Hi, I'd like to add a four-wheel robot car to the schools catalogue: a kit that pupils build over a few lessons, then code so that it follows a hand or a book held in front of it. It should notice something up to half a metre away and 30° to either side, turn towards it, drive up and stop. When it loses the target it should spin on the spot to look around. Floors are vinyl, wood and the odd carpet tile, so I want 0.5 m/s on the level with charged cells and 12 mm clear underneath. One charge has to last a 90-minute double lesson.

Some things are fixed by what schools already own. The course is written for the Uno, so keep its board outline, headers, ordinary straight USB-B lead and 5.5 x 2.1 power plug. The wheels run at 7.4 V from two protected 18650 cells, up to 18.6 x 69 mm, which come out by hand for charging. Kids will put them in backwards, and that must do nothing. One switch must stop the wheels. Drives and wheels must swap with the common TT ones: 5.4 mm shaft with flats 3.7 apart, body 18.8 thick and 22.5 high, two M3 bolts 17.5 apart and 20.5 behind the shaft. We use the drive in the lesson on gears, so it has to open with a screwdriver, and we want to sell every piece inside it as a spare.

The finished car has to sit in our 320 x 200 x 160 mm trays and weigh no more than 850 g. Leave places to bolt on extras with M3. We do the soldering; the class does the rest with hand tools. Plan on 5,000 a year. It will list at about $65, so parts and packing need to stay under $26.

---

**Spinning on the spot settles the drive**

Steered front wheels are out at once. With a wheelbase near 120 mm and 30° of lock, the turning radius is 120 / tan 30° = 208 mm, and the car has to turn about its own middle. So all four wheels are fixed and driven, and the two sides run at different speeds. The price is that the tyres skid in every turn, and that is my worst load.

I set the wheels 134 mm apart across the car and 122 mm along it. At the 850 g limit each carries 0.85 x 9.81 / 4 = 2.1 N. In a pivot the skid splits between along and across, and the driving part is 0.67 of the grip. With a friction coefficient of 1 and a 67 mm tyre, that is 2.1 x 0.67 x 0.0335 = 0.047 N m a wheel.

A size 130 brushed motor gives 0.0036 N m stalled at 6 V and runs free at 9,600 rpm. I count on half the torque surviving four plastic gear stages. The motor bridge also takes its share: each motor stalls at (7.4 - 1.4) / (6 + 2 x 1.15) = 0.72 A instead of 1 A. At 48:1 the wheel gets 0.0036 x 0.72 x 48 x 0.5 = 0.062 N m, or 0.048 with the cells down to 6 V, against 0.047. At 24:1 it would get 0.031 and stick. At 120:1 the car would creep at about 0.26 m/s. At 48:1, with some 5.6 V left at the motor, the wheels turn at 187 rpm, or 0.65 m/s before drag.

**A drive that pupils can open**

Bought TT gearmotors would fit, but we couldn't sell their gears singly, so we make the drive. At 20,000 of each piece a year, moulds should pay, though they aren't priced yet. The motor is 25 mm long and the body only 18.8 mm thick, so the motor lies along the car and its pinion drives a crown gear. The train is 32/11 x 36/9 x 27/18 x 33/12 = 48. Each of the three spur pairs adds up to 45 teeth at module 0.5, so they all share one centre distance of 11.25 mm and need only two axes. Acetal and nylon alternate along the train, so the teeth in each mesh are of unlike plastics. The hardest-worked teeth are on the last pinion: about 9 N on 3.2 mm of face gives 9 / (3.2 x 0.5 x 0.25) = 22 MPa, about half of moist nylon's yield; fatigue has yet to be tested.

The gears run on 2 mm steel pins and the output shaft in plain bores in the ABS case. The output shaft is in two ends, joined by a hardened pin that also carries the second gear. A pivot bends the shaft by about 0.1 N m at the outer bearing; if the pin took all of it, it would see 100 / 0.785 = 127 MPa. The case halves close with two tapping screws, and a soft TPU strap holds the motor on its seat.

The hubs are ABS and push on by hand; crushed ribs in the socket grip the shaft. The TPE tyres are stretched 2% onto them.

**Two floors between four wheels**

The bolts through the drives leave a lane about 42 mm wide on the lower deck, and the Uno outline is 53 mm wide. On a single deck, boards and batteries would be pushed out to the ends and leave little room for hands and extras, so there are two, on 28 mm brass posts. That leaves 3 mm over the plates that hold the motors. The upper deck is 101 mm wide between the tyres and spreads out at the ends and in the middle.

The cost aim decides how the decks are made. A mould for a 270 mm chassis, at say $20,000, adds $4 a car in the first year. Laser-cut 3 mm acrylic needs no tool, and one cut serves both decks apart from four slots that are widened in the lower one. The eight motor plates come from the same sheet. Each is a T that stands in a slot or an edge notch of the lower deck, which ends up held between the T's bar and the gearbox. Extruded sheet varies from 2.7 to 3.3 mm, so the bolt holes are upright slots. The lower bolts sit 2.5 mm above the deck and a nut reaches 3.2 mm from its axis, hence the widened slots: each lower nut comes up through one in an open spanner.

The controller stands 21° askew. Set square from the same corner, its power plug would run into the front left tyre, which is about 65 mm high there, with the plug's axis at 64 mm.

**Seeing the hand**

One ranger on a servo needs perhaps half a second for a sweep, and at 0.65 m/s the car covers 0.33 m in that time, most of its sensing distance. Three fixed ultrasonic rangers answer in about 3 ms each at half a metre. The outer two are turned out 20°; with a beam of about 15° to either side they should reach 35°. They stand on foam pads in hot-melt, which saves a bracket.

**Supplies and wiring**

Both motors of a side share one channel of an L298N. Stalled on full cells, they draw 1.7 A against its 2 A. A small MOSFET bridge wastes less, but without the voltage drop two stalled motors would pull about 2.8 A, too much for the common 1.2 A parts. The L298N turns about 11 W into heat at full stall, so it gets a finned sink. That warms the sink's 8 g of aluminium by about 1.5 °C a second, so a car stuck for a minute could burn a finger on it. A vented guard therefore stands over the sink, 1.2 mm or more clear of it, on two M3 screws in the driver board's corner holes. Its slots are 3 mm wide, too narrow for a finger. It is nylon, since ABS softens near 100 °C. A longer stall would pass the chip's 130 °C limit, so it needs a larger sink or a cut-out. Before release the temperatures of the guard and of the chip under it have to be tested.

The Uno's regulator wants about 7 V and the cells fall below that, so the controller has its own 9 V block between the decks. At 60 mA its 0.35 Ah is nominally 5.8 hours. The rangers would cut that to 3.3, so they take 5 V from the driver board.

With only the cells' own protection, a chafed lead could start a fire. So the plus lead has a 5 A fuse inside the battery box, soldered to the switch. Four stalled motors draw 3.4 A from full cells, 68% of its rating.

The motor leads loop out between the wheels and rise through a slot in each side of the upper deck. Most of the jumpers go over the top in one arch, tied twice.

**Cells that go in backwards**

At both ends of each lane, two plastic shoulders stand 0.55 mm proud of the contact's pip. A button 1.2 mm high reaches past them; a flat end stops on them. Coil springs at the minus ends take up cell lengths from 64.5 to 70 mm. The lid slides 3 mm, latches, and opens under a thumb. A slide switch in the box cuts the motor supply.

**Putting it together**

We build and solder the battery box, boards and motor leads. The class closes the gearboxes, bolts them to the lower deck, adds posts and upper deck, then tapes the boards down and beds the rangers. Wheels, jumpers and cells come last. A gearbox has to come off the car to be opened, because a motor plate covers its screws.

**Against the brief**

- Following at 0.5 m and 30° to either side: to be tested.
- Spinning on the spot: to be tested; 0.062 N m against 0.047, and the gear efficiency is an estimate. If it sticks, the gearing must go up.
- 0.5 m/s: to be tested; 0.65 before drag.
- 12 mm clearance: met, 15.2 mm under the motor plates.
- 90 minutes: to be tested. At about 0.35 A a motor, 2.6 / 1.4 gives 1.9 hours. The zinc-carbon 9 V block gives far less than nominal at 60 mA and may have to be alkaline.
- Uno outline, headers and power plug: met. Straight USB lead: missed. The left ranger stands about 40 mm in front of the socket, so once it is fixed only an angled plug fits. Before release the controller must be moved so that a straight lead fits, which the model doesn't have yet. Still to be worked out are a place where the power plug clears the tyre and the USB lead clears the ranger, and new ways for the jumpers.
- Cell size, removal by hand, reversed cells: met; the bay takes 18.8 x 70 mm.
- Switch stops the wheels: met. The controller stays live until its plug is pulled.
- TT sizes: met, shaft 5.4 and 3.7, body 18.8 x 22.5, bolts 17.5 apart and 20.5 back. Opens with a screwdriver, every piece separate: met once the drive is off the car, which also takes a spanner. The second gear comes free only when its tight pin is pulled.
- Tray: met, about 280 x 168 x 135 mm over cans and wires.
- 850 g: met, 751 g estimated.
- M3 extras: met, 47 spare holes a deck, though boards and drives cover some. I give no payload rating on plain plastic bearings.
- Hand tools only for the class, in a few lessons: to be tested. The motor pinions and the pins in the output shafts are tight press fits and may need a vice; the rest takes screwdriver, spanner, cutters and glue gun. If they do need a vice, we must fit the pinions and ease the pins.
- $26: not costed; parts, moulds and packing must be priced before release. Laser-cut decks, shared cuts, plain bearings and glued rangers serve it.

Some weak spots stay open. The wiring is exposed, and the motor leads bow about 4 mm out past the tyres; they must be tied in. A blown fuse has to be soldered out until the box gets a fuse holder. Nothing measures wheel speed, so the car won't hold a straight line by itself. The rangers' 5 V will sag as the cells run down, so the driver board needs a low-dropout regulator.

design.py (build123d, millimetres) builds the pieces and their assembly, and ends with product, the parts list, where each made piece names the folder of its shop programs. Its other words: bodies: what moves as one, the first standing still; joins: how the copies of a body hold; joints: a tree, each at 0 in the pose drawn; couples: gears, screws, belts and cables; rolls: how it runs on the floor; springs: their two ends; cables: drawn only; order: each copy with the way it comes from, and how far; show: about six seconds of the product at work; along: threaded on before the wire is fixed; in_place: wound, tied or threaded where it sits; yearly: how many are made in a year; spec: the ratings, loads, sizes and flows of such a product; drives: what moves each axis. Part 1 of 3:

FILE: design.py
"""Four-wheel object-following robot car: two acrylic decks, four 48:1 gearmotors, controller, motor driver and three ultrasonic rangers.

+x is the car's right, +y is forward, z is up; the origin lies on the floor between the wheels.
"""
import math

from build123d import *


# ---------------------------------------------------------------- sizes

# Chassis
SHEET, SHEET_SCATTER = 3, 0.3  # extruded acrylic of decks and motor plates, ISO 7823-2
TYRE_D = 67
AXLE_Y, AXLE_Z = 61, TYRE_D / 2
GEARBOX_X = 38.5  # middle plane of each gearbox
POST_X, POST_Y, POST_L, POST_AF = 51, 104.5, 28, 4.7
CASE_W = 22.5
LOWER_TOP = AXLE_Z - CASE_W / 2  # the gearboxes sit on this face
UPPER_TOP = LOWER_TOP + POST_L + SHEET
M3_CLEAR, NUT_H, LOCK_NUT_H = 3.2, 2.4, 4

# Deck: the right half; the left is its mirror
DECK_END, NOSE_R, NOSE_X = 135, 150, 45
WING_X, WING_Y, WAIST_X = 76.5, 100, 50.5
TAB_X, TAB_Y, DECK_CORNER_R = 74, 18, 1.5
SLOT_W, END_SLOT_L, END_SLOT_Y = 4.5, 67, 123.5
WING_SLOT_AT, WING_SLOT_L, WING_SLOT_ANGLE = (51.5, 115), 33.5, 30
PORT_D, PORT_Y = 21, 104
WINDOW, WINDOW_X, WINDOW_Y, WINDOW_PITCH = (4.5, 9), 17, 100, 8
REAR_WINDOWS, FRONT_WINDOWS = 3, 4
CROSS_X, CROSS_LONG, CROSS_SHORT, CROSS_W = 22.5, 22, 15, 7  # room for optional encoder discs
LEAD_SLOT, LEAD_SLOT_X = (4, 15), 50
MIDDLE_WINDOWS = [(21.5, 0), (15.5, 20)]
SPARE_D = 3.4  # spare M3 holes for add-ons
SPARE_BOTH_ENDS = [(7, 131), (47.5, 123.5), (59.5, 116.5), (69, 7.5), (46, 14), (43, 61), (11, 62), (0, 62), (0, 5.5)]
SPARE_SINGLE = [(56.5, 0), (45.5, -95), (45.5, -89.5), (0, -82), (45, 92), (5, 89), (5, 43), (0, 38), (0, 30)]

# Motor plate
PLATE_W, PLATE_H, PLATE_BAR, PLATE_R, PLATE_PLAY = 13, 25, (19, 4), 2, 0.3
PLATE_HOLE, PLATE_ADJUST = 3.4, 0.5  # upright slots, so that the bar is drawn up under a thin or a thick deck
NUT_RELIEF = (5, PLATE_W + PLATE_PLAY)  # in the lower deck: each lower lock nut comes up through it in an open spanner

# Gearbox: x along the motor, which lies at -x; z along the output shaft, toward the wheel; parted at z = 0
CASE_FRONT, CASE_BACK, CASE_HALF, CASE_WALL, CASE_R = 11.2, -27, 9.4, 1.3, 5
CASE_DRAFT, PIN_DRAFT = 1, 0.6
NECK_L, NECK_D, NECK_HALF = 11, 22.4, 8.7
BOLT_X, BOLT_Y, BOLT_HOLE, BOLT_BOSS = -20.5, 8.75, 3.1, 4.8  # TT gearmotor fixing: two M3, 17.5 apart
CASE_SCREW_X, CASE_SCREW_SEAT = -24.3, -5
CASE_SCREW_HEAD, CASE_SCREW_CLEAR, CASE_SCREW_PILOT = 3.4, 1.9, 1.35
LUG_X, LUG_W, LUG_T, LUG_HOLE = 13.8, 5, 3, 2.4
PEG_D, PEG_H, RING_D, RING_H = 4, 2, 8, 0.8
HOOK_X, HOOK_L, HOOK_W, HOOK_H = -33.5, 3, 3.4, 1.3
SPIGOT_D, SPIGOT_H, SPIGOT_PLAY = 1.5, 3, 0.1  # pegs that locate the halves before the gear pin meets its seat
SPIGOT_AT, SPIGOT_BOSS = (-17.2, 9.4), 3.4
SPIGOT_FOOT = 2.5  # the inner half's bosses are slimmer, to clear the crown gear's rim
SHAFT_D, SHAFT_FLATS, SHAFT_END, SHAFT_PLAY = 5.4, 3.7, 18.4, 0.2  # TT wheel shaft: 5.4 with flats 3.7 apart
FLATS_FROM, COLLAR_D, COLLAR_Z, SLEEVE_D, SHAFT_CORE, PIN_GRIP = 10.5, 7.2, 7.4, 3.7, 1.6, 6
PIN_D, PIN_PRESS, PIN_PLAY, PIN_SEAT_PLAY, IDLER_PIN_L, IDLER_PIN_Z, AXLE_PIN_L = 2, 0.06, 0.15, 0.04, 18, -8.3, 30
END_PLAY, LEAD_IN, SEAT_FLOOR = 0.15, 0.3, 1.2

# Gear train, 32/11 x 36/9 x 27/18 x 33/12 = 48; tooth counts
MODULE, PRESSURE_ANGLE, BACKLASH = 0.5, 20, 0.08
PINION_TEETH, CROWN_TEETH, CROWN_BACKLASH = 11, 32, 0.12
FAST_PINION, FAST_WHEEL, FAST_SHIFT = 9, 36, 0.3
MIDDLE_PINION, MIDDLE_WHEEL = 18, 27
SLOW_PINION, SLOW_WHEEL, SLOW_SHIFT = 12, 33, 0.15  # the middle stage has the same shift
# Addendum and dedendum in modules, and the thinning. The wheels' long teeth keep the contact ratio at 1.1 with all the bearings' play taken up
PINION_FORM, WHEEL_FORM = (1, 1.45, 0), (1.2, 1.25, BACKLASH)
IDLER_X = -MODULE * (SLOW_PINION + SLOW_WHEEL) / 2
CROWN_Z, CROWN_RING, CROWN_TIP = (-4.6, -3.4, 0.8), (7.8, 9.15), -2.35  # back, face and pinion's end; radii of the teeth
SECOND_Z, THIRD_Z, OUTPUT_Z = (-1.8, 0.3, 3.7), (0.9, 3.3, 7.3), (3.8, 7)
PINION_X, PINION_L, PINION_FLOOR = -24.5, 5.5, 0.9  # it covers the whole length of the crown's teeth

# Size 130 motor: z along its shaft, the can's front at z = 0; magnets, armature and brushes
MOTOR_D, MOTOR_FLATS, MOTOR_L, MOTOR_CAP_L, MOTOR_WALL = 20.1, 15.1, 25, 5, 0.5
MOTOR_BOSS_D, MOTOR_BOSS_H, MOTOR_REAR_D, MOTOR_REAR_H, MOTOR_PLAY = 6.1, 1.3, 9, 1.5, 0.1
MOTOR_TAB_X, MOTOR_TAB_Z, MOTOR_TAB_OUT = 5.6, -22.5, 2.5
ARMATURE_D, ARMATURE_Z, ARMATURE_L, COMMUTATOR_D = 13, -14, 9, 3.6
CAP_FLATS, CAP_R = MOTOR_FLATS - 0.2, 1.8
STRAP_T, STRAP_W, STRAP_RING, STRAP_TIP = 1, 8, 15, 2.5
STRAP_STRETCH = 0.9  # of each leg: about 20 N hold the motor on its seat. It is drawn unstretched, half of this into the hooks and half into the cap

# Wheel: z along the axle, from the rim's inner face
WHEEL_X, WHEEL_W = 54.5, 25
RIM_R, FLANGE_R, FLANGE_T, RIM_BORE = 25.8, 27, 1.3, 24.7
SPOKES, SPOKE_BACK, SPOKE_FACE, SPOKE_SKIN = 5, 17, 23, 1.6
OPENING_APEX, OPENING_ANGLE, OPENING_FILLET, OPENING_R, LEDGE_R, LEDGE_T = 10, 47, 4.5, 23.4, 21.5, 1.3
BOWL_R, BOWL_FLOOR, BOSS_R, BOSS_END, RIB_T, RIB_Z = 9.3, 18.2, 4.6, -5, 1.1, 13
SOCKET_PLAY, WHEEL_DRAFT = 0.1, 1.5
# Only ribs grip the shaft, four on its flats and two lands on its round: about 50 N on and off
CRUSH_PRESS, CRUSH_D, CRUSH_PITCH, CRUSH_FROM, LAND_PRESS, LAND_ANGLE = 0.15, 0.8, 2, 1, 0.08, 12
TYRE_STRETCH, TYRE_HALF, TYRE_WALL = 0.55, 12.8, 1.9
TREADS, TREAD_DEPTH, TREAD_GROOVE, TREAD_SWEEP, TREAD_BAND, TREAD_HALF = 24, 0.7, 0.9, 3.8, 5.7, 11.3

# Battery box for two 18650 cells: x along the cells, the underside at z = 0
BOX_AT, BOX_L, BOX_W, BOX_H, BOX_WALL, BOX_END, BOX_R, BOX_DRAFT = (-3, -74), 92, 44, 22, 1.4, 1.7, 1.2, 0.6
COVE, RIB_ROOT = BOX_WALL / 2, BOX_WALL / 4  # inside radii between walls, and at the roots of ribs
LID_EDGE, LID_PLAY, LID_SEAM, LID_SLIDE = 12, 0.15, 0.2, 3
LID_INNER, LID_CEILING = BOX_W / 2 - BOX_WALL, BOX_H - BOX_WALL
LIP = (2.4, 1.3, 1.2)  # at the lid's switch end: length, reach under the end wall's ears, height
LATCH_W, LATCH_T, LATCH_Z, LATCH_BARB, LATCH_NOSE, KEEPER_T, LATCH_WINDOW = 8, 1.1, 20, 0.5, 1.2, 0.9, 11
GRIP_RIBS, GRIP_X = 3, 35
CELL_D, CELL_L, CELL_Y, CELL_BUTTON = 18.6, 69, 9.7, (6.6, 1.2)  # 18650 with its protection circuit; the bay takes 18 to 18.8 by 64.5 to 70
CELL_Z = BOX_WALL + CELL_D / 2
BAY_L, PARTITION_TOP = 76.7, 16  # between the backs of the contacts
BAY_RIGHT = BOX_L / 2 - BOX_END - (BOX_H - BOX_WALL) * math.tan(math.radians(BOX_DRAFT))
BAY_LEFT = BAY_RIGHT - BAY_L
BOX_RIB, GUIDE_X, GUIDE_Y, GUIDE_TOP, DIVIDER_L, DIVIDER_TOP = 1.15, (-20, 30), 19.2, 15, 50, 7  # ribs that guide cells and lid
SLOT_PLAY, SHOULDER_REACH, MARK = 0.1, 1.6, (6, 1.2, 0.3)  # the contacts' slots; plus and minus in the floor
CONTACT_T, CONTACT_W, CONTACT_H, CONTACT_TAG, CONTACT_HOLE = 0.4, 15, 14.8, (4, 2.8), 1.3
CONTACT_FOOT = BOX_WALL + 1.2  # each contact stands on two ledges, clear of the floor's radius
TAG_HOLE_Y = CONTACT_FOOT + CONTACT_H + CONTACT_TAG[1] / 2 - CELL_Z
BARB_AT, BARB_OUT, BARB_L = 4, 0.25, 1.5  # on both edges; they bite into the slot's sides
PIP_D, PIP_H = 5, 0.7  # meets a cell's button, or centres a spring; it lies 0.5 behind the shoulders, out of reach of a cell's flat end
SPRING_D, SPRING_WIRE, SPRING_COILS, SPRING_FREE = 8, 0.7, 3.5, 12.5  # 1.8 N/mm: 3 N on the shortest cell, 13 N on the longest
SPRING_L = BAY_L - 2 * CONTACT_T - PIP_H - CELL_L
SWITCH, SWITCH_Y, SWITCH_Z, SWITCH_TRAVEL, SWITCH_TAG, SWITCH_STOP = (5, 13, 7), -10, 9.5, 4, 1.2, 2
KNOB, SWITCH_WINDOW, SWITCH_WINDOW_Z = (4, 4, 3), (9, 6.5), 10  # the knob stands 2.5 out of the wall
FUSE, FUSE_WIRE, FUSE_LEADS, FUSE_ANGLE = (2.4, 7.1), 0.6, (2.5, 1.5), -10  # it leans away from the switch, toward the partition
SWITCH_X = -BOX_L / 2 + BOX_WALL + (LID_EDGE - SWITCH_Z + SWITCH[2] / 2) * math.tan(math.radians(BOX_DRAFT))
ON_MARK_D, ON_MARK_AT = 1.5, (-1.5, 11.5)
LEAD_HOLE_D, LEAD_HOLE_Y, LEAD_HOLE_Z = 4, 15, 9.5

# 9 V block, 6F22: z along it
BLOCK, BLOCK_AT, BLOCK_ANGLE, SNAP_PITCH, SNAP_H, CLIP = (26.5, 17.5, 46.2), (-8, 75), 20, 12.7, 2.3, (26, 13, 5.5)

# Double-sided foam tape under rangers, boards and box, hook and loop tape under the 9 V block; places of the covered pads
FOAM, FOAM_R, PAD = 3, 1, (24, 13)
BEAD_BACK, BEAD_FRONT, BEAD_BED = (3.3, 6), (1.5, 2.4), 0.3  # hot-melt round each ranger's foot, on its pad: height and width

# Boards: the underside at z = 0
PCB, PITCH, PIN_SQUARE, PIN_SPRUNG, LEG_L = 1.6, 2.54, 0.64, 0.6, 3
CONTROLLER_AT, CONTROLLER_ANGLE = (-30, 64), -21
CONTROLLER_OUTLINE = [(0, 0), (66, 0), (66, 2.5), (68.6, 5.1), (68.6, 37.8), (66, 40.4), (66, 51.8), (64.5, 53.3), (0, 53.3)]  # UNO R3 form factor
CONTROLLER_HOLES = [(14, 2.5), (15.2, 50.8), (66, 35.6), (66, 7.6)]
SPARE_PADS, SPARE_PAD_D = [(58.4 + k * PITCH, 14 + r * PITCH) for r in range(3) for k in range(4)], 0.7
DRIVER_AT, DRIVER_SIDE, DRIVER_HOLE_PITCH, DRIVER_HOLE_D = (-2, 17), 43, 37, M3_CLEAR
RANGER, RANGER_HOLES, RANGER_HOLE_D = (45, 20), (41, 16.4), 1.6
RANGER_Y, RANGER_SPLAY, RANGER_GAP = 133.2, 20, 1.6  # the outer two look outward by the same angle
CRYSTAL_Y, CRYSTAL_LEGS, CRYSTAL_HOLE = -6.2, 4.88, 0.8  # HC-49 can
CAN_D, CAN_H, CAN_X, CAN_LEGS = 16, 12, 13, 10
SOCKET_H, JUMPER_L, JUMPER_W, HEADER_OUT, HEADER_SETBACK = 8.5, 12, 2.5, 6, 1.5
TERMINAL_PITCH, TERMINAL_H, TERMINAL_FRONT, TERMINAL_BACK, TERMINAL_WIRE_Z = 5, 10, 4, 3.6, 3.4
JACK_FRONT, JACK_AXIS, JACK_DEEP, PLUG_L = -13.7, 6.5, 9, 34
BRIDGE_MID, BRIDGE_BACK, BRIDGE_TAB_T, BRIDGE_HOLE_Z = 3.5 * PITCH, 9.66, 1.6, 18.5  # Multiwatt 15
SINK_W, SINK_H, SINK_BASE, SINK_FIN, SINK_FINS, SINK_FIN_L, SINK_WING_L, SINK_Y = 23, 24, 2.5, 1.2, 6, 7.5, 5, 11.5
SINK_BOSS, WASHER_T = 4.5, 0.5  # the base is thicker between the middle fins, for the thread
GUARD_ROOM, GUARD_WALL, GUARD_GAP, GUARD_EAR = (26.4, 23), 1.4, 1.5, 6
GUARD_SLOT, GUARD_SLOTS, GUARD_PITCH, GUARD_BAND = 3, 5, 5, (6, 10)  # air enters below the band and leaves above it

# Wiring
JUMPER_D, LEAD_D, TIE_BORE, TIE_W, TIE_T, TIE_HEAD = 1.3, 1.5, 7, 2.5, 1, (3.6, 5, 4.7)


def row(count, rows=1):
    """Leg places of a 2.54 mm header, from pin 1."""
    return [(r * PITCH, -k * PITCH) for k in range(count) for r in range(rows)]


# Legs of the parts that are soldered through the boards: x, y and the hole's size along x and y
LEGS = {
    "Long socket strip": [(*p, 1, 1) for p in row(10)],
    "Socket strip": [(*p, 1, 1) for p in row(8)],
    "Short socket strip": [(*p, 1, 1) for p in row(6)],
    "Programming header": [(*p, 1, 1) for p in row(3, 2)],
    "Driver header": [(*p, 1, 1) for p in row(6)],
    "Ranger header": [(*p, 1, 1) for p in row(4)],
    "USB socket": [(x, y, 0.92, 0.92) for x in (0, 2) for y in (0, -2.5)] + [(4.71, y, 2.33, 2.33) for y in (4.77, -7.27)],
    "Barrel socket": [(0, 0, 1, 3), (-6, 0, 1, 3), (-3, -4.7, 3, 1)],
    "Motor terminal": [(k * TERMINAL_PITCH, 0, 1.3, 1.3) for k in range(2)],
    "Supply terminal": [(k * TERMINAL_PITCH, 0, 1.3, 1.3) for k in range(3)],
    "Bridge chip": [(k * PITCH / 2, k % 2 * 2 * PITCH, 1, 1) for k in range(15)],
    "Transducer": [(0, y, 1, 1) for y in (CAN_LEGS / 2, -CAN_LEGS / 2)],
}
# Their places on each board: piece, x, y, angle
CONTROLLER_PARTS = {
    "J1": ("Barrel socket", 11.9, 7.6, 0),
    "J2": ("USB socket", 8.7, 36.85, 180),
    "J3": ("Socket strip", 27.94, 2.54, 90),  # power
    "J4": ("Short socket strip", 50.8, 2.54, 90),  # A0 to A5
    "J5": ("Long socket strip", 18.8, 50.8, 90),  # SCL to D8
    "J6": ("Socket strip", 45.72, 50.8, 90),  # D7 to D0
    "J7": ("Programming header", 63.6, 30.5, 0),
}
DRIVER_PARTS = {
    "J1": ("Supply terminal", -12.8, -17.4, 0),  # battery, ground, 5 V out
    "J2": ("Motor terminal", -17.4, -4.5, -90),  # left pair
    "J3": ("Motor terminal", 17.4, -9.5, 90),  # right pair
    "J4": ("Driver header", 2.1, -18.5, 90),  # ENA, IN1 to IN4, ENB
    "U1": ("Bridge chip", -BRIDGE_MID, SINK_Y - BRIDGE_BACK, 0),
}
RANGER_PARTS = {
    "J1": ("Ranger header", -1.5 * PITCH, 7.6, 90),  # 5 V, trigger, echo, ground
    "BZ1": ("Transducer", CAN_X, 0, 0),  # sends
    "MK1": ("Transducer", -CAN_X, 0, 0),  # listens
}

UP = (Align.CENTER, Align.CENTER, Align.MIN)
DOWN = (Align.CENTER, Align.CENTER, Align.MAX)


def tan(degrees):
    return math.tan(math.radians(degrees))


def polar(radius, radians):
    return radius * math.cos(radians), radius * math.sin(radians)


def both_sides(points):
    return sorted({(side * x, y) for x, y in points for side in (1, -1)})


def both_ends(points):
    return sorted({(x, end * y) for x, y in both_sides(points) for end in (1, -1)})


# ---------------------------------------------------------------- chassis

def make_deck():
    nose = (NOSE_X, DECK_END - NOSE_R + math.sqrt(NOSE_R ** 2 - NOSE_X ** 2))
    plate_y, plate_x = AXLE_Y + BOLT_X, CASE_HALF + (SHEET + SHEET_SCATTER) / 2
    with BuildPart() as deck:
        with BuildSketch() as plan:
            with BuildLine():
                bow = RadiusArc((-nose[0], nose[1]), nose, NOSE_R)
                TangentArc(nose, (WING_X, WING_Y), tangent=bow % 1)
                TangentArc((-nose[0], nose[1]), (-WING_X, WING_Y), tangent=-(bow % 0))
                Line((-WING_X, WING_Y), (WING_X, WING_Y))
            make_face()
            mirror(about=Plane.XZ)
            Rectangle(2 * WAIST_X, 2 * WING_Y)
            Rectangle(2 * TAB_X, 2 * TAB_Y)
            fillet(plan.vertices().filter_by(lambda v: abs(v.X) > NOSE_X + 1), DECK_CORNER_R)
            with Locations(*both_ends([(GEARBOX_X - plate_x, plate_y), (GEARBOX_X + plate_x, plate_y)])):
                Rectangle(SHEET + SHEET_SCATTER + PLATE_PLAY, PLATE_W + PLATE_PLAY, mode=Mode.SUBTRACT)  # slots and edge notches for the motor plates
            with Locations(*both_ends([(0, END_SLOT_Y)])):
                SlotOverall(END_SLOT_L, SLOT_W, mode=Mode.SUBTRACT)
            for x, y in both_ends([WING_SLOT_AT]):
                with Locations((x, y)):
                    SlotOverall(WING_SLOT_L, SLOT_W, rotation=-math.copysign(WING_SLOT_ANGLE, x * y), mode=Mode.SUBTRACT)
            with Locations(*both_ends([(0, PORT_Y)])):
                Circle(PORT_D / 2, mode=Mode.SUBTRACT)
            windows = [(WINDOW_X + k * WINDOW_PITCH, end * WINDOW_Y) for end, count in ((-1, REAR_WINDOWS), (1, FRONT_WINDOWS)) for k in range(count)]
            with Locations(*both_sides(windows + MIDDLE_WINDOWS)):
                Rectangle(*WINDOW, mode=Mode.SUBTRACT)
            with Locations(*both_ends([(CROSS_X, AXLE_Y)])):
                Rectangle(CROSS_W, CROSS_LONG, mode=Mode.SUBTRACT)
                Rectangle(CROSS_SHORT, CROSS_W, mode=Mode.SUBTRACT)
            with Locations(*both_sides([(LEAD_SLOT_X, 0)])):
                Rectangle(*LEAD_SLOT, mode=Mode.SUBTRACT)
            with Locations(*both_ends([(POST_X, POST_Y)])):
                Circle(M3_CLEAR / 2, mode=Mode.SUBTRACT)
            with Locations(*both_ends(SPARE_BOTH_ENDS), *both_sides(SPARE_SINGLE)):
                Circle(SPARE_D / 2, mode=Mode.SUBTRACT)
        extrude(amount=SHEET)
    return deck.part


def make_lower_deck():
    """The same cut, with the inner plates' slots widened for the gearboxes' lower nuts."""
    with BuildPart() as deck:
        add(make_deck())
        with BuildSketch(), Locations(*both_ends([(GEARBOX_X - CASE_HALF - SHEET - NUT_RELIEF[0] / 2, AXLE_Y + BOLT_X)])):
            Rectangle(*NUT_RELIEF)
        extrude(amount=SHEET, mode=Mode.SUBTRACT)
    return deck.part


def make_motor_plate():
    """A T: the gearbox is bolted to its stem, and the deck is held between its bar and the gearbox. y = 0 is the deck's underside."""
    with BuildPart() as plate:
        with BuildSketch() as tee:
            Rectangle(PLATE_W, SHEET + PLATE_H, align=(Align.CENTER, Align.MIN))
            fillet(tee.vertices().group_by(Axis.Y)[-1], PLATE_R)
            Rectangle(*PLATE_BAR, align=(Align.CENTER, Align.MAX))
            fillet(tee.vertices().group_by(Axis.Y)[0], PLATE_R / 2)
            with Locations((0, SHEET + AXLE_Z - LOWER_TOP)), GridLocations(0, 2 * BOLT_Y, 1, 2):
                SlotCenterToCenter(2 * PLATE_ADJUST, PLATE_HOLE, rotation=90, mode=Mode.SUBTRACT)
        extrude(amount=SHEET)
    return plate.part


def make_foam_pad():
    with BuildPart() as pad:
        with BuildSketch():
            RectangleRounded(*PAD, FOAM_R)
        extrude(amount=FOAM)
    return pad.part


def make_battery_pad():
    """Hook tape and loop tape, drawn closed as one"""
    with BuildPart() as pad:
        Box(*PAD, FOAM, align=UP)
    return pad.part


def make_glue_bead():
    """A bed of hot-melt that holds a ranger's foot from both sides, in the ranger's directions: y up from the pad, z back from the board's front."""
    with BuildPart() as bead:
        with BuildSketch(Plane.YZ):
            with BuildLine():
                Polyline((BEAD_FRONT[0], 0), (BEAD_BED, 0), (BEAD_BED, PCB), (BEAD_BACK[0], PCB))
                SagittaArc((BEAD_BACK[0], PCB), (0, PCB + BEAD_BACK[1]), -0.8)
                Line((0, PCB + BEAD_BACK[1]), (0, -BEAD_FRONT[1]))
                SagittaArc((0, -BEAD_FRONT[1]), (BEAD_FRONT[0], 0), -0.3)
            make_face()
        extrude(amount=PAD[0] / 2 - FOAM_R, both=True)
    return bead.part


# ---------------------------------------------------------------- gearbox

def flatted(diameter, flats):
    """A circle with two flats, which face +y and -y."""
    with BuildSketch() as section:
        Circle(diameter / 2)
        Rectangle(diameter + 1, flats, mode=Mode.INTERSECT)
    return section.sketch


def drafted(diameter, depth):
    """Both radii and the depth of a moulded hole that widens from that diameter."""
    return diameter / 2, diameter / 2 + depth * tan(PIN_DRAFT), depth


def lead_in(diameter):
    """Both radii and the depth of the lead-in of a hole of that diameter."""
    return diameter / 2 + LEAD_IN, diameter / 2, LEAD_IN


def motor_seat():
    """The room for the motor's nose; its floor leans for draft, and the can touches it at the flats."""
    with BuildPart() as seat:
        with BuildSketch(Plane.YZ.offset(CASE_BACK + 1)):
            add(flatted(MOTOR_D + MOTOR_PLAY, MOTOR_FLATS + MOTOR_PLAY))
        extrude(amount=-NECK_L - 2)
        split(bisect_by=Plane((CASE_BACK, 0, MOTOR_FLATS / 2), z_dir=(-1, 0, -tan(PIN_DRAFT))))
    return seat.part


def case_half(floor_of_bosses, spigot_boss):
    """What both halves share, open toward -z: shell, motor neck, lug, hook, bolt bosses and the output bearing."""
    inner_half, seat = CASE_HALF - CASE_WALL, motor_seat()
    with BuildPart() as half:
        with BuildSketch() as outline:
            with Locations(((CASE_FRONT + CASE_BACK) / 2, 0)):
                Rectangle(CASE_FRONT - CASE_BACK, CASE_W)
            fillet(outline.vertices().group_by(Axis.X)[-1], CASE_R)
        extrude(amount=CASE_HALF, taper=CASE_DRAFT)
        fillet(half.faces().sort_by(Axis.Z)[-1].edges(), 0.4)
        with BuildSketch(Plane.YZ.offset(CASE_BACK + 0.5)):
            add(flatted(NECK_D, 2 * NECK_HALF))
            Rectangle(2 * NECK_D, NECK_D, align=(Align.CENTER, Align.MIN), mode=Mode.INTERSECT)
        extrude(amount=-NECK_L - 0.5)
        split(bisect_by=Plane((CASE_BACK - NECK_L, 0, 0), z_dir=(1, 0, -tan(CASE_DRAFT))))
        with BuildSketch():  # gear room, between the bolt bosses
            offset(outline.sketch, -CASE_WALL)
            with Locations(*[(BOLT_X, y) for y in (BOLT_Y, -BOLT_Y)]):
                Circle(BOLT_BOSS / 2, mode=Mode.SUBTRACT)
                Rectangle(2 * (BOLT_X - CASE_BACK), BOLT_BOSS, align=(Align.MAX, Align.CENTER), mode=Mode.SUBTRACT)
            with Locations(*[(SPIGOT_AT[0] - 1, y) for y in (SPIGOT_AT[1], -SPIGOT_AT[1])]):
                SlotCenterToCenter(2, spigot_boss, mode=Mode.SUBTRACT)
        extrude(amount=inner_half, taper=CASE_DRAFT, mode=Mode.SUBTRACT)
        floor = half.faces().filter_by(Plane.XY).filter_by_position(Axis.Z, inner_half - 0.01, inner_half + 0.01)
        fillet(floor.edges(), 0.4)
        add(seat, mode=Mode.SUBTRACT)
        with Locations(Plane.YZ.offset(CASE_BACK)):
            Cylinder((MOTOR_BOSS_D + MOTOR_PLAY) / 2, 2 * CASE_WALL, align=UP, mode=Mode.SUBTRACT)  # centres the motor
        with BuildSketch():
            with Locations((LUG_X, 0)):
                Circle(LUG_W / 2)
                Rectangle(LUG_X - CASE_FRONT + 0.5, LUG_W, align=(Align.MAX, Align.CENTER))
                Circle(LUG_HOLE / 2, mode=Mode.SUBTRACT)
        extrude(amount=LUG_T / 2)
        with BuildSketch(Plane.XZ):  # hook, ramped toward the motor
            with Locations((HOOK_X, NECK_HALF)):
                Polygon((0, 0), (HOOK_L, 0), (HOOK_L, HOOK_H), (HOOK_L - 1, HOOK_H), align=None)
        extrude(amount=HOOK_W / 2, both=True)
        with Locations((0, 0, COLLAR_Z + END_PLAY)):
            Cylinder(RING_D / 2, CASE_HALF + RING_H - COLLAR_Z - END_PLAY, align=UP)
            Cylinder((SHAFT_D + SHAFT_PLAY) / 2, CASE_HALF, align=UP, mode=Mode.SUBTRACT)
            Cone(SHAFT_D / 2 + 0.4, SHAFT_D / 2, 0.4, align=UP, mode=Mode.SUBTRACT)
        with Locations((IDLER_X, 0, floor_of_bosses)):
            height = inner_half - floor_of_bosses
            Cone(PEG_D / 2, PEG_D / 2 + height * tan(CASE_DRAFT), height, align=UP)  # carries the gear pin
            Cone(*lead_in(PIN_D + PIN_SEAT_PLAY), align=UP, mode=Mode.SUBTRACT)
        with Locations(*[(BOLT_X, y) for y in (BOLT_Y, -BOLT_Y)]):
            Cone(*drafted(BOLT_HOLE, CASE_HALF), align=UP, mode=Mode.SUBTRACT)
    return half.part


def make_outer_case():
    """The half on the wheel's side, with the peg and the screws' pilot holes."""
    with BuildPart() as case:
        add(case_half(THIRD_Z[2] + END_PLAY, SPIGOT_BOSS))
        with Locations((IDLER_X, 0, CASE_HALF)):
            Cylinder(PEG_D / 2, PEG_H, align=UP)
        with Locations((IDLER_X, 0)):
            Cylinder((PIN_D + PIN_SEAT_PLAY) / 2, IDLER_PIN_Z + IDLER_PIN_L + END_PLAY, align=UP, mode=Mode.SUBTRACT)
        with Locations(*[(CASE_SCREW_X, y) for y in (BOLT_Y, -BOLT_Y)]):
            Cylinder(CASE_SCREW_PILOT / 2, CASE_HALF, align=UP, mode=Mode.SUBTRACT)
        with Locations(*[(SPIGOT_AT[0], y) for y in (SPIGOT_AT[1], -SPIGOT_AT[1])]):
            Cylinder((SPIGOT_D + SPIGOT_PLAY) / 2, SPIGOT_H + 0.5, align=UP, mode=Mode.SUBTRACT)
            Cone(*lead_in(SPIGOT_D + SPIGOT_PLAY), align=UP, mode=Mode.SUBTRACT)
    return case.part


def make_inner_case():
    """The half toward the car's middle, with the screws' counterbores; it lies turned over about x."""
    with BuildPart() as case:
        add(case_half(END_PLAY - CROWN_Z[0], SPIGOT_FOOT))
        with Locations((IDLER_X, 0)):
            Cylinder((PIN_D + PIN_SEAT_PLAY) / 2, -IDLER_PIN_Z, align=UP, mode=Mode.SUBTRACT)
        with Locations(*[(CASE_SCREW_X, y, -CASE_SCREW_SEAT) for y in (BOLT_Y, -BOLT_Y)]):
            Cone(*drafted(CASE_SCREW_HEAD, CASE_HALF), align=UP, mode=Mode.SUBTRACT)
            Cone(*drafted(CASE_SCREW_CLEAR, CASE_HALF), rotation=(180, 0, 0), align=UP, mode=Mode.SUBTRACT)
        with Locations(*[(SPIGOT_AT[0], y) for y in (SPIGOT_AT[1], -SPIGOT_AT[1])]):
            Cylinder(SPIGOT_D / 2, SPIGOT_H, align=DOWN)
        chamfer(case.edges().group_by(Axis.Z)[0], LEAD_IN)
    return case.part


def involute(radians):
    return math.tan(radians) - radians


def half_tooth_angle(teeth, shift, radius, thinning=0):
    """Half the angle that a spur tooth takes up at that radius."""
    alpha = math.radians(PRESSURE_ANGLE)
    base = MODULE * teeth / 2 * math.cos(alpha)
    thickness = MODULE * (math.pi / 2 + 2 * shift * math.tan(alpha)) - thinning
    return thickness / (MODULE * teeth) + involute(alpha) - involute(math.acos(min(base / radius, 1)))


def spur(teeth, shift, form):
    """Outline of an involute spur gear with a tooth on +x."""
    pitch, (addendum, dedendum, thinning) = MODULE * teeth / 2, form
    root, tip = pitch + MODULE * (shift - dedendum), pitch + MODULE * (shift + addendum)
    start = max(root, pitch * math.cos(math.radians(PRESSURE_ANGLE)))
    flank = [(r, half_tooth_angle(teeth, shift, r, thinning)) for r in (start, (start + tip) / 2, tip)]
    step = 2 * math.pi / teeth
    with BuildLine() as tooth:
        for side in (-1, 1):
            ThreePointArc([polar(r, side * a) for r, a in flank])
            if start > root + 0.05:
                Line(polar(root, side * flank[0][1]), polar(start, side * flank[0][1]))
        Line(polar(tip, -flank[2][1]), polar(tip, flank[2][1]))
        foot = root if start > root + 0.05 else start
        Line(polar(foot, flank[0][1]), polar(foot, step - flank[0][1]))
    with BuildSketch() as outline:
        make_face([edge.rotate(Axis.Z, 360 * k / teeth) for k in range(teeth) for edge in tooth.edges()])
    return outline.sketch


def make_motor_pinion():
    """It is pressed on until the shaft's end meets the floor of its bore."""
    with BuildPart() as pinion:
        extrude(spur(PINION_TEETH, 0, PINION_FORM), amount=PINION_L)
        Cylinder((PIN_D - PIN_PRESS) / 2, PINION_L - PINION_FLOOR, align=UP, mode=Mode.SUBTRACT)
        Cone(*lead_in(PIN_D - PIN_PRESS), align=UP, mode=Mode.SUBTRACT)
    return pinion.part


def crown_tooth():
    """A face-gear tooth on +x: its flanks lean more as the radius grows."""
    ratio, foot = PINION_TEETH / CROWN_TEETH, CROWN_Z[1] - 0.1
    with BuildPart() as tooth:
        for radius in CROWN_RING:
            lean = math.acos(MODULE * CROWN_TEETH / 2 * math.cos(math.radians(PRESSURE_ANGLE)) / radius)
            rolling = radius * ratio
            at_pitch = math.pi * radius / CROWN_TEETH - rolling * half_tooth_angle(PINION_TEETH, 0, rolling) - CROWN_BACKLASH / 2
            low, high = (at_pitch - (z + rolling) * math.tan(lean) for z in (foot, CROWN_TIP))
            with BuildSketch(Plane.YZ.offset(radius)):
                Polygon((-low, foot), (low, foot), (high, CROWN_TIP), (-high, CROWN_TIP), align=None)
        loft(ruled=True)
    return tooth.part


def make_crown_gear():
    back, face, end = CROWN_Z
    tooth = crown_tooth()
    with BuildPart() as gear:
        with Locations((0, 0, back)):
            Cylinder(CROWN_RING[1] + 0.05, face - back, align=UP)
        with PolarLocations(0, CROWN_TEETH):
            add(tooth)
        with BuildSketch(Plane.XY.offset(face)):
            add(spur(FAST_PINION, FAST_SHIFT, PINION_FORM))
        extrude(amount=end - face)
        Hole((PIN_D + PIN_PLAY) / 2)
        with Locations((0, 0, back)):
            Cone(*lead_in(PIN_D + PIN_PLAY), align=UP, mode=Mode.SUBTRACT)
    return gear.part


def compound_gear(wheel_teeth, wheel_shift, pinion_teeth, levels):
    back, face, end = levels
    with BuildPart() as gear:
        with BuildSketch(Plane.XY.offset(back)):
            add(spur(wheel_teeth, -wheel_shift, WHEEL_FORM))
        extrude(amount=face - back)
        with BuildSketch(Plane.XY.offset(face)):
            add(spur(pinion_teeth, SLOW_SHIFT, PINION_FORM))
        extrude(amount=end - face)
        Hole((PIN_D + PIN_PLAY) / 2)
        with Locations((0, 0, back)):
            Cone(*lead_in(PIN_D + PIN_PLAY), align=UP, mode=Mode.SUBTRACT)
    return gear.part


def make_second_gear():
    """Runs loose on the axle pin."""
    return compound_gear(FAST_WHEEL, FAST_SHIFT, MIDDLE_PINION, SECOND_Z)


def make_third_gear():
    """Runs loose on the gear pin, above the crown gear."""
    return compound_gear(MIDDLE_WHEEL, SLOW_SHIFT, SLOW_PINION, THIRD_Z)


def shaft_bore(start):
    """A lead-in and the axle pin's blind seat, whose floor sets the second gear's end play."""
    seat, floor = (PIN_D - PIN_PRESS) / 2, AXLE_PIN_L / 2
    entry = seat + 0.07
    with BuildPart() as bore:
        with BuildSketch(Plane.XZ):
            Polygon((0, start), (entry + LEAD_IN, start), (entry, start + LEAD_IN), (seat, floor - PIN_GRIP), (seat, floor), (0, floor), align=None)
        revolve(axis=Axis.Z)
    return bore.part


def shaft_end(pin_from):
    """Collar, journal and flatted, cored end."""
    with BuildPart() as end:
        with Locations((0, 0, pin_from)):
            Cylinder(SHAFT_D / 2, SHAFT_END - pin_from, align=UP)
            chamfer(end.edges().sort_by(Axis.Z)[-1], 0.4)
            Cylinder(COLLAR_D / 2, COLLAR_Z - pin_from, align=UP)
        with Locations((0, 0, FLATS_FROM)), GridLocations(0, SHAFT_FLATS + 2, 1, 2):
            Box(SHAFT_D, 2, SHAFT_END, align=UP, mode=Mode.SUBTRACT)
        with Locations((0, 0, AXLE_PIN_L / 2 + SEAT_FLOOR)):
            Cone(*drafted(SHAFT_CORE, SHAFT_END), align=UP, mode=Mode.SUBTRACT)
    return end.part


def make_output_shaft():
    back, face = OUTPUT_Z
    with BuildPart() as shaft:
        with BuildSketch(Plane.XY.offset(back)):
            add(spur(SLOW_WHEEL, -SLOW_SHIFT, WHEEL_FORM))
        extrude(amount=face - back)
        add(shaft_end(face))
        add(shaft_bore(back), mode=Mode.SUBTRACT)
    return shaft.part


def make_inner_shaft():
    """The output's second end; its sleeve holds the second gear in mesh. It lies turned over about x."""
    collar_back, sleeve_end = COLLAR_Z - 1.2, END_PLAY - SECOND_Z[0]
    with BuildPart() as shaft:
        add(shaft_end(collar_back))
        with Locations((0, 0, sleeve_end)):
            Cone(SLEEVE_D / 2 - 0.05, SLEEVE_D / 2, collar_back - sleeve_end, align=UP)
        add(shaft_bore(sleeve_end), mode=Mode.SUBTRACT)
    return shaft.part


def strap_outline(top, grow=0):
    """What the taut strap lies round, seen along the motor's flats: the neck up to top, and the end cap's corners."""
    corner = (CAP_FLATS / 2 - CAP_R, CAP_R - MOTOR_L)
    with BuildSketch() as outline:
        with BuildLine():
            flank = Line((NECK_HALF + grow, top), (NECK_HALF + grow, -NECK_L))
            Line(flank @ 1, (corner[0] + CAP_R + grow, corner[1]))
            RadiusArc((corner[0] + CAP_R + grow, corner[1]), (corner[0], -MOTOR_L - grow), CAP_R + grow)
            mirror(about=Plane.YZ)
            for x, y in (tuple(flank @ 0)[:2], (corner[0], -MOTOR_L - grow)):
                Line((-x, y), (x, y))
        make_face()
    return outline.sketch


def make_motor_strap():
    """A U that hugs the motor's end cap, in the motor's coordinates; it is stretched until its eyes catch the hooks."""
    eye = HOOK_X + HOOK_L - CASE_BACK - STRAP_STRETCH
    with BuildPart() as strap:
        with BuildSketch(Plane.YZ):
            add(strap_outline(eye + STRAP_TIP, STRAP_T))
            add(strap_outline(0), mode=Mode.SUBTRACT)
        extrude(amount=STRAP_W / 2, both=True)
        with BuildSketch(Plane.XY.offset(-MOTOR_L)):
            add(flatted(STRAP_RING, CAP_FLATS - 2 * CAP_R))
        extrude(amount=-STRAP_T)
        Hole(MOTOR_REAR_D / 2 + MOTOR_PLAY)
        with Locations((0, 0, eye)):
            Box(HOOK_W + 0.4, NECK_D, HOOK_L + 1, align=DOWN, mode=Mode.SUBTRACT)
    return strap.part


# ---------------------------------------------------------------- wheel

def wheel_opening(radius):
    """One of the five openings between the spokes, centred on +x."""
    reach = 2 * FLANGE_R
    with BuildSketch() as opening:
        Polygon((OPENING_APEX, 0), (reach, -(reach - OPENING_APEX) * tan(OPENING_ANGLE)), (reach, (reach - OPENING_APEX) * tan(OPENING_ANGLE)), align=None)
        fillet(opening.vertices().sort_by(Axis.X)[0], OPENING_FILLET)
        Circle(radius, mode=Mode.INTERSECT)
    return opening.sketch


def make_wheel_hub():
    socket_floor = GEARBOX_X + SHAFT_END - WHEEL_X
    bowl_back = BOWL_FLOOR - SPOKE_SKIN
    with BuildPart() as hub:
        with BuildSketch(Plane.XZ) as section:
            Polygon(
                (0, bowl_back), (1.5, bowl_back), (1.7, socket_floor), (1.7, BOSS_END),  # cored boss
                (BOSS_R, BOSS_END), (BOSS_R + 0.4, SPOKE_BACK), (RIM_BORE - 0.3, SPOKE_BACK), (RIM_BORE, 0),
                (FLANGE_R, 0), (FLANGE_R, FLANGE_T - 0.1), (RIM_R, FLANGE_T),  # tyre seat between two flanges
                (RIM_R, WHEEL_W - FLANGE_T), (FLANGE_R, WHEEL_W - FLANGE_T + 0.1), (FLANGE_R, WHEEL_W),
                (RIM_BORE + 0.7, WHEEL_W), (RIM_BORE + 0.4, WHEEL_W - 1), (OPENING_R + 0.6, WHEEL_W - 1.2), (OPENING_R + 0.4, SPOKE_FACE - 0.8),  # stepped lip
                (BOWL_R, SPOKE_FACE), (BOWL_R - 1, BOWL_FLOOR), (BOSS_R + 1, BOWL_FLOOR), (BOSS_R + 0.7, BOWL_FLOOR + 0.5), (0, BOWL_FLOOR + 0.5),
                align=None)
            fillet(section.vertices().filter_by(lambda v: abs(v.X - BOWL_R + 1) < 0.01), 2)
            fillet(section.vertices().filter_by(lambda v: abs(v.X - BOWL_R) < 0.01), 0.6)
        revolve(axis=Axis.Z)
        for radius, floor in ((LEDGE_R, SPOKE_BACK), (OPENING_R, SPOKE_BACK + LEDGE_T)):
            with BuildSketch(Plane.XY.offset(floor)), PolarLocations(0, SPOKES, 180 / SPOKES):
                add(wheel_opening(radius), rotation=0)
            extrude(amount=SPOKE_FACE + 0.2 - floor, taper=-WHEEL_DRAFT if radius == OPENING_R else 0, mode=Mode.SUBTRACT)
        with BuildSketch(Plane.XY.offset(SPOKE_BACK)), PolarLocations(0, SPOKES):  # the spokes are hollow behind, on both sides of a rib
            Polygon((BOWL_R + 1.5, -3.7), (OPENING_R - 0.2, -1.85), (OPENING_R - 0.2, 1.85), (BOWL_R + 1.5, 3.7), align=None)
            Rectangle(RIM_BORE, RIB_T + 0.1, align=(Align.MIN, Align.CENTER), mode=Mode.SUBTRACT)
        extrude(amount=SPOKE_FACE - SPOKE_SKIN - 0.6 - SPOKE_BACK, taper=WHEEL_DRAFT, mode=Mode.SUBTRACT)
        with BuildSketch(Plane.XY.offset(RIB_Z)), PolarLocations((BOSS_R + RIM_BORE) / 2, SPOKES):
            Rectangle(RIM_BORE - BOSS_R + 0.6, RIB_T - 0.1)
        extrude(amount=SPOKE_BACK - RIB_Z, taper=-1)
        with BuildSketch(Plane.XY.offset(BOSS_END)):  # socket for the TT wheel shaft, pushed on by hand
            add(flatted(SHAFT_D + SOCKET_PLAY, SHAFT_FLATS + SOCKET_PLAY))
        extrude(amount=socket_floor - BOSS_END, mode=Mode.SUBTRACT)
        chamfer(hub.faces().sort_by(Axis.Z)[0].inner_wires()[0].edges(), 0.4)
        ribs_from, land = BOSS_END + CRUSH_FROM, (SHAFT_D - LAND_PRESS) / 2
        with Locations((0, 0, ribs_from)), GridLocations(CRUSH_PITCH, SHAFT_FLATS - CRUSH_PRESS + CRUSH_D, 2, 2):
            Cone(CRUSH_D / 2 - CRUSH_PRESS, CRUSH_D / 2, CRUSH_FROM, align=UP)  # lead-in
            with Locations((0, 0, CRUSH_FROM)):
                Cylinder(CRUSH_D / 2, socket_floor - ribs_from - CRUSH_FROM, align=UP)
        for turn in (0, 180):
            with BuildSketch(Plane.XZ.rotated((0, 0, turn - LAND_ANGLE / 2))):
                Polygon((land + CRUSH_PRESS, ribs_from), (land + CRUSH_PRESS, socket_floor), (land, socket_floor), (land, ribs_from + CRUSH_FROM), align=None)
            revolve(axis=Axis.Z, revolution_arc=LAND_ANGLE)
    return hub.part


def crown_arc(radius, half_width):
    """The tyre's section is crowned about the wheel's own centre."""
    edge = math.sqrt(radius ** 2 - half_width ** 2)
    return (edge, -half_width), (radius, 0), (edge, half_width)


def tread_blocks():
    """One pitch of the tread, on +x: a chevron of two blocks and a shoulder block at each side."""
    crown, root = crown_arc(TYRE_D / 2, TREAD_HALF), crown_arc(TYRE_D / 2 - TREAD_DEPTH - 1, TREAD_HALF)
    length = math.pi * (TYRE_D - 2 * TREAD_DEPTH) / TREADS - TREAD_GROOVE
    inner, start = TREAD_GROOVE / 2, -(length + TREAD_SWEEP) / 2
    shoulder = start + TREAD_SWEEP
    with BuildPart() as blocks:
        with BuildSketch(Plane.XZ):
            with BuildLine():
                ThreePointArc(*crown)
                ThreePointArc(*root)
                Line(crown[0], root[0])
                Line(crown[2], root[2])
            make_face()
        revolve(axis=Axis.Z)
        with BuildSketch(Plane.YZ.offset(RIM_R)):
            Polygon((start, inner), (start + length - 0.3, inner), (shoulder + length, TREAD_BAND + 0.5), (shoulder - 0.3, TREAD_BAND - 0.5), align=None)
            Polygon((shoulder, TREAD_BAND + 0.5), (shoulder + length, TREAD_BAND + 1.5), (shoulder + length - 0.4, TYRE_HALF), (shoulder, TYRE_HALF), align=None)
            mirror(about=Plane.XZ)
        extrude(amount=TYRE_D / 2 - RIM_R + 1, mode=Mode.INTERSECT)
    return blocks.part


def make_tyre():
    """A hollow carcass whose beads grip the rim between its flanges; z = 0 is its middle."""
    floor, bore, bead = TYRE_D / 2 - TREAD_DEPTH, RIM_R - TYRE_STRETCH, WHEEL_W / 2 - FLANGE_T
    outside, inside = crown_arc(floor, TREAD_HALF + 0.2), crown_arc(floor - TYRE_WALL, TREAD_HALF - 1)
    blocks = tread_blocks()
    with BuildPart() as tyre:
        with BuildSketch(Plane.XZ):
            with BuildLine():
                ThreePointArc(*outside)
                ThreePointArc(*inside)
                for side in (1, -1):
                    lip = (FLANGE_R + 0.1, side * (TYRE_HALF - 0.4))
                    ThreePointArc(outside[1 + side], (FLANGE_R + 1.6, side * TYRE_HALF), lip)  # sidewall
                    Polyline(lip, (lip[0], side * bead), (bore, side * bead), (bore, side * (bead - TYRE_WALL)), inside[1 + side])
            make_face()
        revolve(axis=Axis.Z)
        with PolarLocations(0, TREADS):
            add(blocks)
    return tyre.part


# ---------------------------------------------------------------- battery box

def box_section():
    """The outside of box and lid together; it leans in both ways from their seam."""
    half = [(BOX_W / 2 - abs(z - LID_EDGE) * tan(BOX_DRAFT), z) for z in (0, LID_EDGE, BOX_H)]
    with BuildSketch() as section:
        Polygon(*half, *[(-y, z) for y, z in half[::-1]], align=None)
        fillet(section.vertices().filter_by(lambda v: abs(v.Y - LID_EDGE) > 1), BOX_R)
    return section.sketch


def lid_room(play):
    """The section inside the lid's skirts, less that play."""
    half = [(LID_INNER - play - (z - LID_EDGE) * tan(BOX_DRAFT), z) for z in (LID_EDGE - 1, LID_CEILING - play)]
    with BuildSketch() as section:
        Polygon(*half, *[(-y, z) for y, z in half[::-1]], align=None)
    return section.sketch


def contact_slot():
    """Two L-shaped ribs on a wall at x = 0. A contact slides down behind them onto their ledges; their fronts are the shoulders that stop a reversed cell."""
    side, front, floor = (CONTACT_W + SLOT_PLAY) / 2, CONTACT_T + SLOT_PLAY, Plane.XY.offset(BOX_WALL)
    with BuildPart() as ribs:
        with BuildSketch(floor):
            Polygon((-0.5, side), (front, side), (front, side - SHOULDER_REACH), (front + BOX_RIB, side - SHOULDER_REACH), (front + BOX_RIB, side + BOX_RIB), (-0.5, side + BOX_RIB), align=None)
        extrude(amount=LID_EDGE - BOX_WALL, taper=BOX_DRAFT)
        with BuildSketch(floor), Locations((-0.5, side - SHOULDER_REACH)):
            Rectangle(0.5 + front + BOX_RIB, SHOULDER_REACH + BOX_RIB, align=Align.MIN)
        extrude(amount=CONTACT_FOOT - BOX_WALL, taper=BOX_DRAFT)
        mirror(about=Plane.XZ)
    return ribs.part


def guide_section():
    with BuildSketch() as section, Locations((0, GUIDE_Y)):
        Rectangle(BOX_RIB, BOX_W / 2 - GUIDE_Y - 0.5, align=(Align.CENTER, Align.MIN))
    return section.sketch


def guide_rib():
    """A rib on a side wall that keeps a cell in its lane; its bevelled top stands above the wall and centres the lid."""
    outer = LID_INNER - LID_PLAY
    with BuildPart() as rib:
        with BuildSketch(Plane.XY.offset(BOX_WALL)):
            add(guide_section())
        extrude(amount=GUIDE_TOP - BOX_WALL, taper=BOX_DRAFT)
        with BuildSketch(Plane.YZ):
            Polygon((outer, LID_EDGE), (BOX_W / 2, LID_EDGE), (BOX_W / 2, GUIDE_TOP), (outer - 0.6, GUIDE_TOP), (outer, GUIDE_TOP - 1.5), align=None)
        extrude(amount=BOX_RIB, both=True, mode=Mode.SUBTRACT)
    return rib.part


def on_floor(shape):
    return all(abs(corner.Z - BOX_WALL) < 0.01 for corner in shape.vertices())

def make_battery_box():
    left, right, floor, top = -BOX_L / 2, BOX_L / 2, Plane.XY.offset(BOX_WALL), Plane.XY.offset(BOX_H)
    lean, from_right, rib, slot = (BOX_H - LID_EDGE) * tan(BOX_DRAFT), (Align.MAX, Align.CENTER), guide_rib(), contact_slot()
    with BuildPart() as box:
        with BuildSketch(Plane.YZ.offset(left)):
            add(box_section())
        extrude(amount=BOX_L)
        fillet(box.faces().sort_by(Axis.X)[-1].edges(), BOX_R / 2)
        with BuildSketch(top), Locations((right - BOX_END, 0)):  # the lid's seat
            Rectangle(BOX_L, BOX_W + 2, align=from_right)
        extrude(amount=LID_EDGE - BOX_H, taper=BOX_DRAFT, mode=Mode.SUBTRACT)
        with BuildSketch(Plane.YZ.offset(left)) as end:  # the switch end rises inside the lid; the lips run under its ears
            add(lid_room(LID_PLAY))
            chamfer(end.vertices().group_by(Axis.Y)[-1], 1)
            with Locations(*both_sides([(LID_INNER, LID_EDGE)])):
                Rectangle(2 * (LIP[1] + LID_PLAY), LIP[2] + 2 * LID_PLAY, align=(Align.CENTER, Align.MIN), mode=Mode.SUBTRACT)
        extrude(amount=2 * BOX_WALL)
        with BuildSketch(top), Locations((right - BOX_END, 0)):
            Rectangle(BOX_L - BOX_END - BOX_WALL + lean, 2 * (LID_INNER + lean), align=from_right)
        extrude(amount=BOX_WALL - BOX_H, taper=BOX_DRAFT, mode=Mode.SUBTRACT)
        # Inside
        for width, height in ((BOX_W - BOX_WALL, LID_EDGE), (2 * CELL_Y + CONTACT_W, PARTITION_TOP)):  # partition between switch room and cell bay
            with BuildSketch(floor), Locations((BAY_LEFT, 0)):
                Rectangle(BOX_WALL, width, align=from_right)
            extrude(amount=height - BOX_WALL, taper=BOX_DRAFT)
        fillet(box.edges().filter_by(lambda edge: any(map(on_floor, edge.vertices()))), COVE)  # round both floors and up their corners
        with Locations(*[Location((x, y), turn) for x, turn in ((BAY_LEFT, 0), (BAY_RIGHT, 180)) for y in (CELL_Y, -CELL_Y)]):
            add(slot)
        with BuildSketch(floor):
            with Locations((left + 1, SWITCH_Y)), GridLocations(0, SWITCH[1] + BOX_RIB + 2 * RIB_ROOT, 1, 2):
                Rectangle(SWITCH[0] - 1, BOX_RIB, align=(Align.MIN, Align.CENTER))  # cheeks beside the switch
            with Locations(*[(x, 0) for x in GUIDE_X]), PolarLocations(0, 2):
                add(guide_section())
        extrude(amount=LID_EDGE - BOX_WALL, taper=BOX_DRAFT)
        with BuildSketch(floor), Locations(((BAY_LEFT + BAY_RIGHT) / 2, 0)):
            Rectangle(DIVIDER_L, BOX_RIB)
        extrude(amount=DIVIDER_TOP - BOX_WALL, taper=BOX_DRAFT)
        for start, length, height in ((left + 1, SWITCH[0] + 1, 0), (SWITCH_X + SWITCH[0], BOX_WALL, SWITCH_STOP)):  # the switch lies on two ribs, against a step
            with BuildSketch(floor), Locations((start, SWITCH_Y)), GridLocations(0, 2 * SWITCH_TRAVEL, 1, 2):
                Rectangle(length, BOX_RIB, align=(Align.MIN, Align.CENTER))
            extrude(amount=SWITCH_Z - SWITCH[2] / 2 + height - BOX_WALL, taper=BOX_DRAFT)
        flanks = box.faces().filter_by(GeomType.PLANE).filter_by(Plane.XY, reverse=True)
        fillet(flanks.edges().filter_by(on_floor), RIB_ROOT)  # round each rib's foot and on up the wall
        with Locations(*[(x, 0) for x in GUIDE_X]), PolarLocations(0, 2):
            add(rib)  # with its top, above the wall
        with BuildSketch(floor):
            with Locations(*[(x, y) for x in (BAY_LEFT + 2 * MARK[0], BAY_RIGHT - 2 * MARK[0]) for y in (CELL_Y, -CELL_Y)]):
                Rectangle(*MARK[:2])
            with Locations((BAY_LEFT + 2 * MARK[0], -CELL_Y), (BAY_RIGHT - 2 * MARK[0], CELL_Y)):
                Rectangle(*MARK[:2], rotation=90)
        extrude(amount=-MARK[2], mode=Mode.SUBTRACT)
        # The ends: switch window, lead hole, the dot that marks on, and the latch's window with its keeper
        with BuildSketch(Plane.YZ.offset(left)):
            with Locations((SWITCH_Y, SWITCH_WINDOW_Z)):
                RectangleRounded(*SWITCH_WINDOW, 0.5)
            with Locations((LEAD_HOLE_Y, LEAD_HOLE_Z)):
                Circle(LEAD_HOLE_D / 2)
        extrude(amount=BOX_WALL + 0.3, mode=Mode.SUBTRACT)
        with BuildSketch(Plane.YZ.offset(left)), Locations(ON_MARK_AT):
            Circle(ON_MARK_D / 2)
        extrude(amount=MARK[2], mode=Mode.SUBTRACT)
        sill = LATCH_Z - LATCH_T - LATCH_BARB - 3 * LID_PLAY
        for depth, head in ((BOX_END + 0.3, LATCH_Z), (BOX_END - KEEPER_T, LATCH_Z + LATCH_BARB + LID_PLAY)):
            with BuildSketch(Plane.YZ.offset(right)), Locations((0, sill)):
                Rectangle(LATCH_WINDOW, head - sill, align=(Align.CENTER, Align.MIN))
            extrude(amount=-depth, mode=Mode.SUBTRACT)
    return box.part


def make_battery_lid():
    """It is laid on and slid 3 mm home: its lips run under the box's ears, and its latch clicks into the far wall. A thumb on the grip frees the latch."""
    left, end, edge = -BOX_L / 2, BOX_L / 2 - BOX_END - LID_SEAM, LID_EDGE + LID_PLAY
    with BuildPart() as lid:
        with BuildSketch(Plane.YZ.offset(left)) as section:
            add(box_section())
            add(lid_room(0), mode=Mode.SUBTRACT)
            fillet(section.vertices().filter_by_position(Axis.Y, LID_CEILING - 0.01, LID_CEILING + 0.01), COVE)
            Rectangle(BOX_W + 2, edge, align=(Align.CENTER, Align.MIN), mode=Mode.SUBTRACT)
        extrude(amount=end - left)
        length, reach, height = LIP
        for y in (LID_INNER, -LID_INNER):
            with BuildSketch(Plane.XZ.offset(y)), Locations((left, edge)):
                Polygon((0, 0), (length, 0), (length, height - 0.6), (length - 0.8, height), (0, height), align=None)
            extrude(amount=reach, dir=(0, y, 0))
        with BuildSketch(Plane.XZ):
            catch, neck = BOX_L / 2 - BOX_END + KEEPER_T + SLOT_PLAY, LATCH_Z - SLOT_PLAY
            under, tip, crest = neck - LATCH_T, catch + LATCH_NOSE, LATCH_Z + LATCH_BARB
            Polygon((end - LATCH_T, LID_CEILING), (end - LATCH_T, under), (tip - LEAD_IN, under), (tip, under + LEAD_IN), (tip, neck - 0.1), (catch + 0.2, crest),
                    (catch, crest), (catch, neck), (end, neck), (end, LID_CEILING), align=None)
        extrude(amount=LATCH_W / 2, both=True)
        with Locations((GRIP_X, 0, BOX_H)), GridLocations(2, 0, GRIP_RIBS, 1):
            Box(1, 10, 0.25, align=DOWN, mode=Mode.SUBTRACT)  # thumb grip
    return lid.part


def contact_edge(side, middle=0):
    """One edge of a contact plate from its foot up past the barb; the pip lies at (middle, 0)."""
    foot, half = CONTACT_FOOT - CELL_Z, CONTACT_W / 2 - SLOT_PLAY
    steps = [(half - 0.6, 0), (half, 1), (half, BARB_AT - BARB_L), (half + BARB_OUT, BARB_AT - 0.5), (half + BARB_OUT, BARB_AT), (half, BARB_AT + 0.2)]
    return [(middle + side * x, foot + y) for x, y in steps]


def contact_outline(linked):
    """The corners of a single plate with its solder tag, or of two plates that a bridge joins above the slots' ribs."""
    half, top = CONTACT_W / 2 - SLOT_PLAY, CONTACT_FOOT + CONTACT_H - CELL_Z
    if linked:
        right = [(CELL_Y - half, LID_EDGE + 0.5 - CELL_Z), *contact_edge(-1, CELL_Y)[::-1], *contact_edge(1, CELL_Y), (CELL_Y + half, top)]
    else:
        right = [*contact_edge(1), (half, top), (CONTACT_TAG[0] / 2, top), (CONTACT_TAG[0] / 2, top + CONTACT_TAG[1])]
    return [*right, *[(-x, y) for x, y in right[::-1]]]


def contact_plate(linked):
    """Its back lies on z = 0, and y is up."""
    with BuildPart() as plate:
        with BuildSketch():
            Polygon(*contact_outline(linked), align=None)
        extrude(amount=CONTACT_T)
        with GridLocations(2 * CELL_Y, 0, 1 + linked, 1):
            with Locations((0, 0, CONTACT_T)):
                Cone(PIP_D / 2 + PIP_H, PIP_D / 2, PIP_H, align=UP)
            Cone(PIP_D / 2 + PIP_H, PIP_D / 2, PIP_H, align=UP, mode=Mode.SUBTRACT)
    return plate.part


def make_cell_contact():
    """At the switch end of each cell; a lead is soldered into its tag"""
    with BuildPart() as contact:
        add(contact_plate(False))
        with Locations((0, TAG_HOLE_Y)):
            Hole(CONTACT_HOLE / 2)
    return contact.part


def make_link_contact():
    """Joins the cells in series at the far end"""
    return contact_plate(True)


def make_cell_spring():
    """Presses on a cell's minus end; its first coil is soldered round a pip"""
    with BuildPart() as spring:
        Cylinder(SPRING_D / 2, SPRING_L, align=UP)
        Hole(SPRING_D / 2 - SPRING_WIRE)
    return spring.part


# ---------------------------------------------------------------- boards

def leg_holes(parts):
    with BuildSketch() as holes:
        for piece, x, y, angle in parts.values():
            for u, v, along, across in LEGS[piece]:
                with Locations(Location((x, y), angle) * Pos(u, v)):
                    if along == across:
                        Circle(along / 2)
                    else:
                        SlotOverall(max(along, across), min(along, across), rotation=90 * (across > along))
    return holes.sketch


def make_controller_board():
    with BuildPart() as board:
        with BuildSketch():
            Polygon(*CONTROLLER_OUTLINE, align=None)
            with Locations(*CONTROLLER_HOLES):
                Circle(M3_CLEAR / 2, mode=Mode.SUBTRACT)
            with Locations(*SPARE_PADS):
                Circle(SPARE_PAD_D / 2, mode=Mode.SUBTRACT)
            add(leg_holes(CONTROLLER_PARTS), mode=Mode.SUBTRACT)
        extrude(amount=PCB)
    return board.part


def make_driver_board():
    with BuildPart() as board:
        with BuildSketch():
            Rectangle(DRIVER_SIDE, DRIVER_SIDE)
            with GridLocations(DRIVER_HOLE_PITCH, DRIVER_HOLE_PITCH, 2, 2):
                Circle(DRIVER_HOLE_D / 2, mode=Mode.SUBTRACT)
            add(leg_holes(DRIVER_PARTS), mode=Mode.SUBTRACT)
        extrude(amount=PCB)
    return board.part
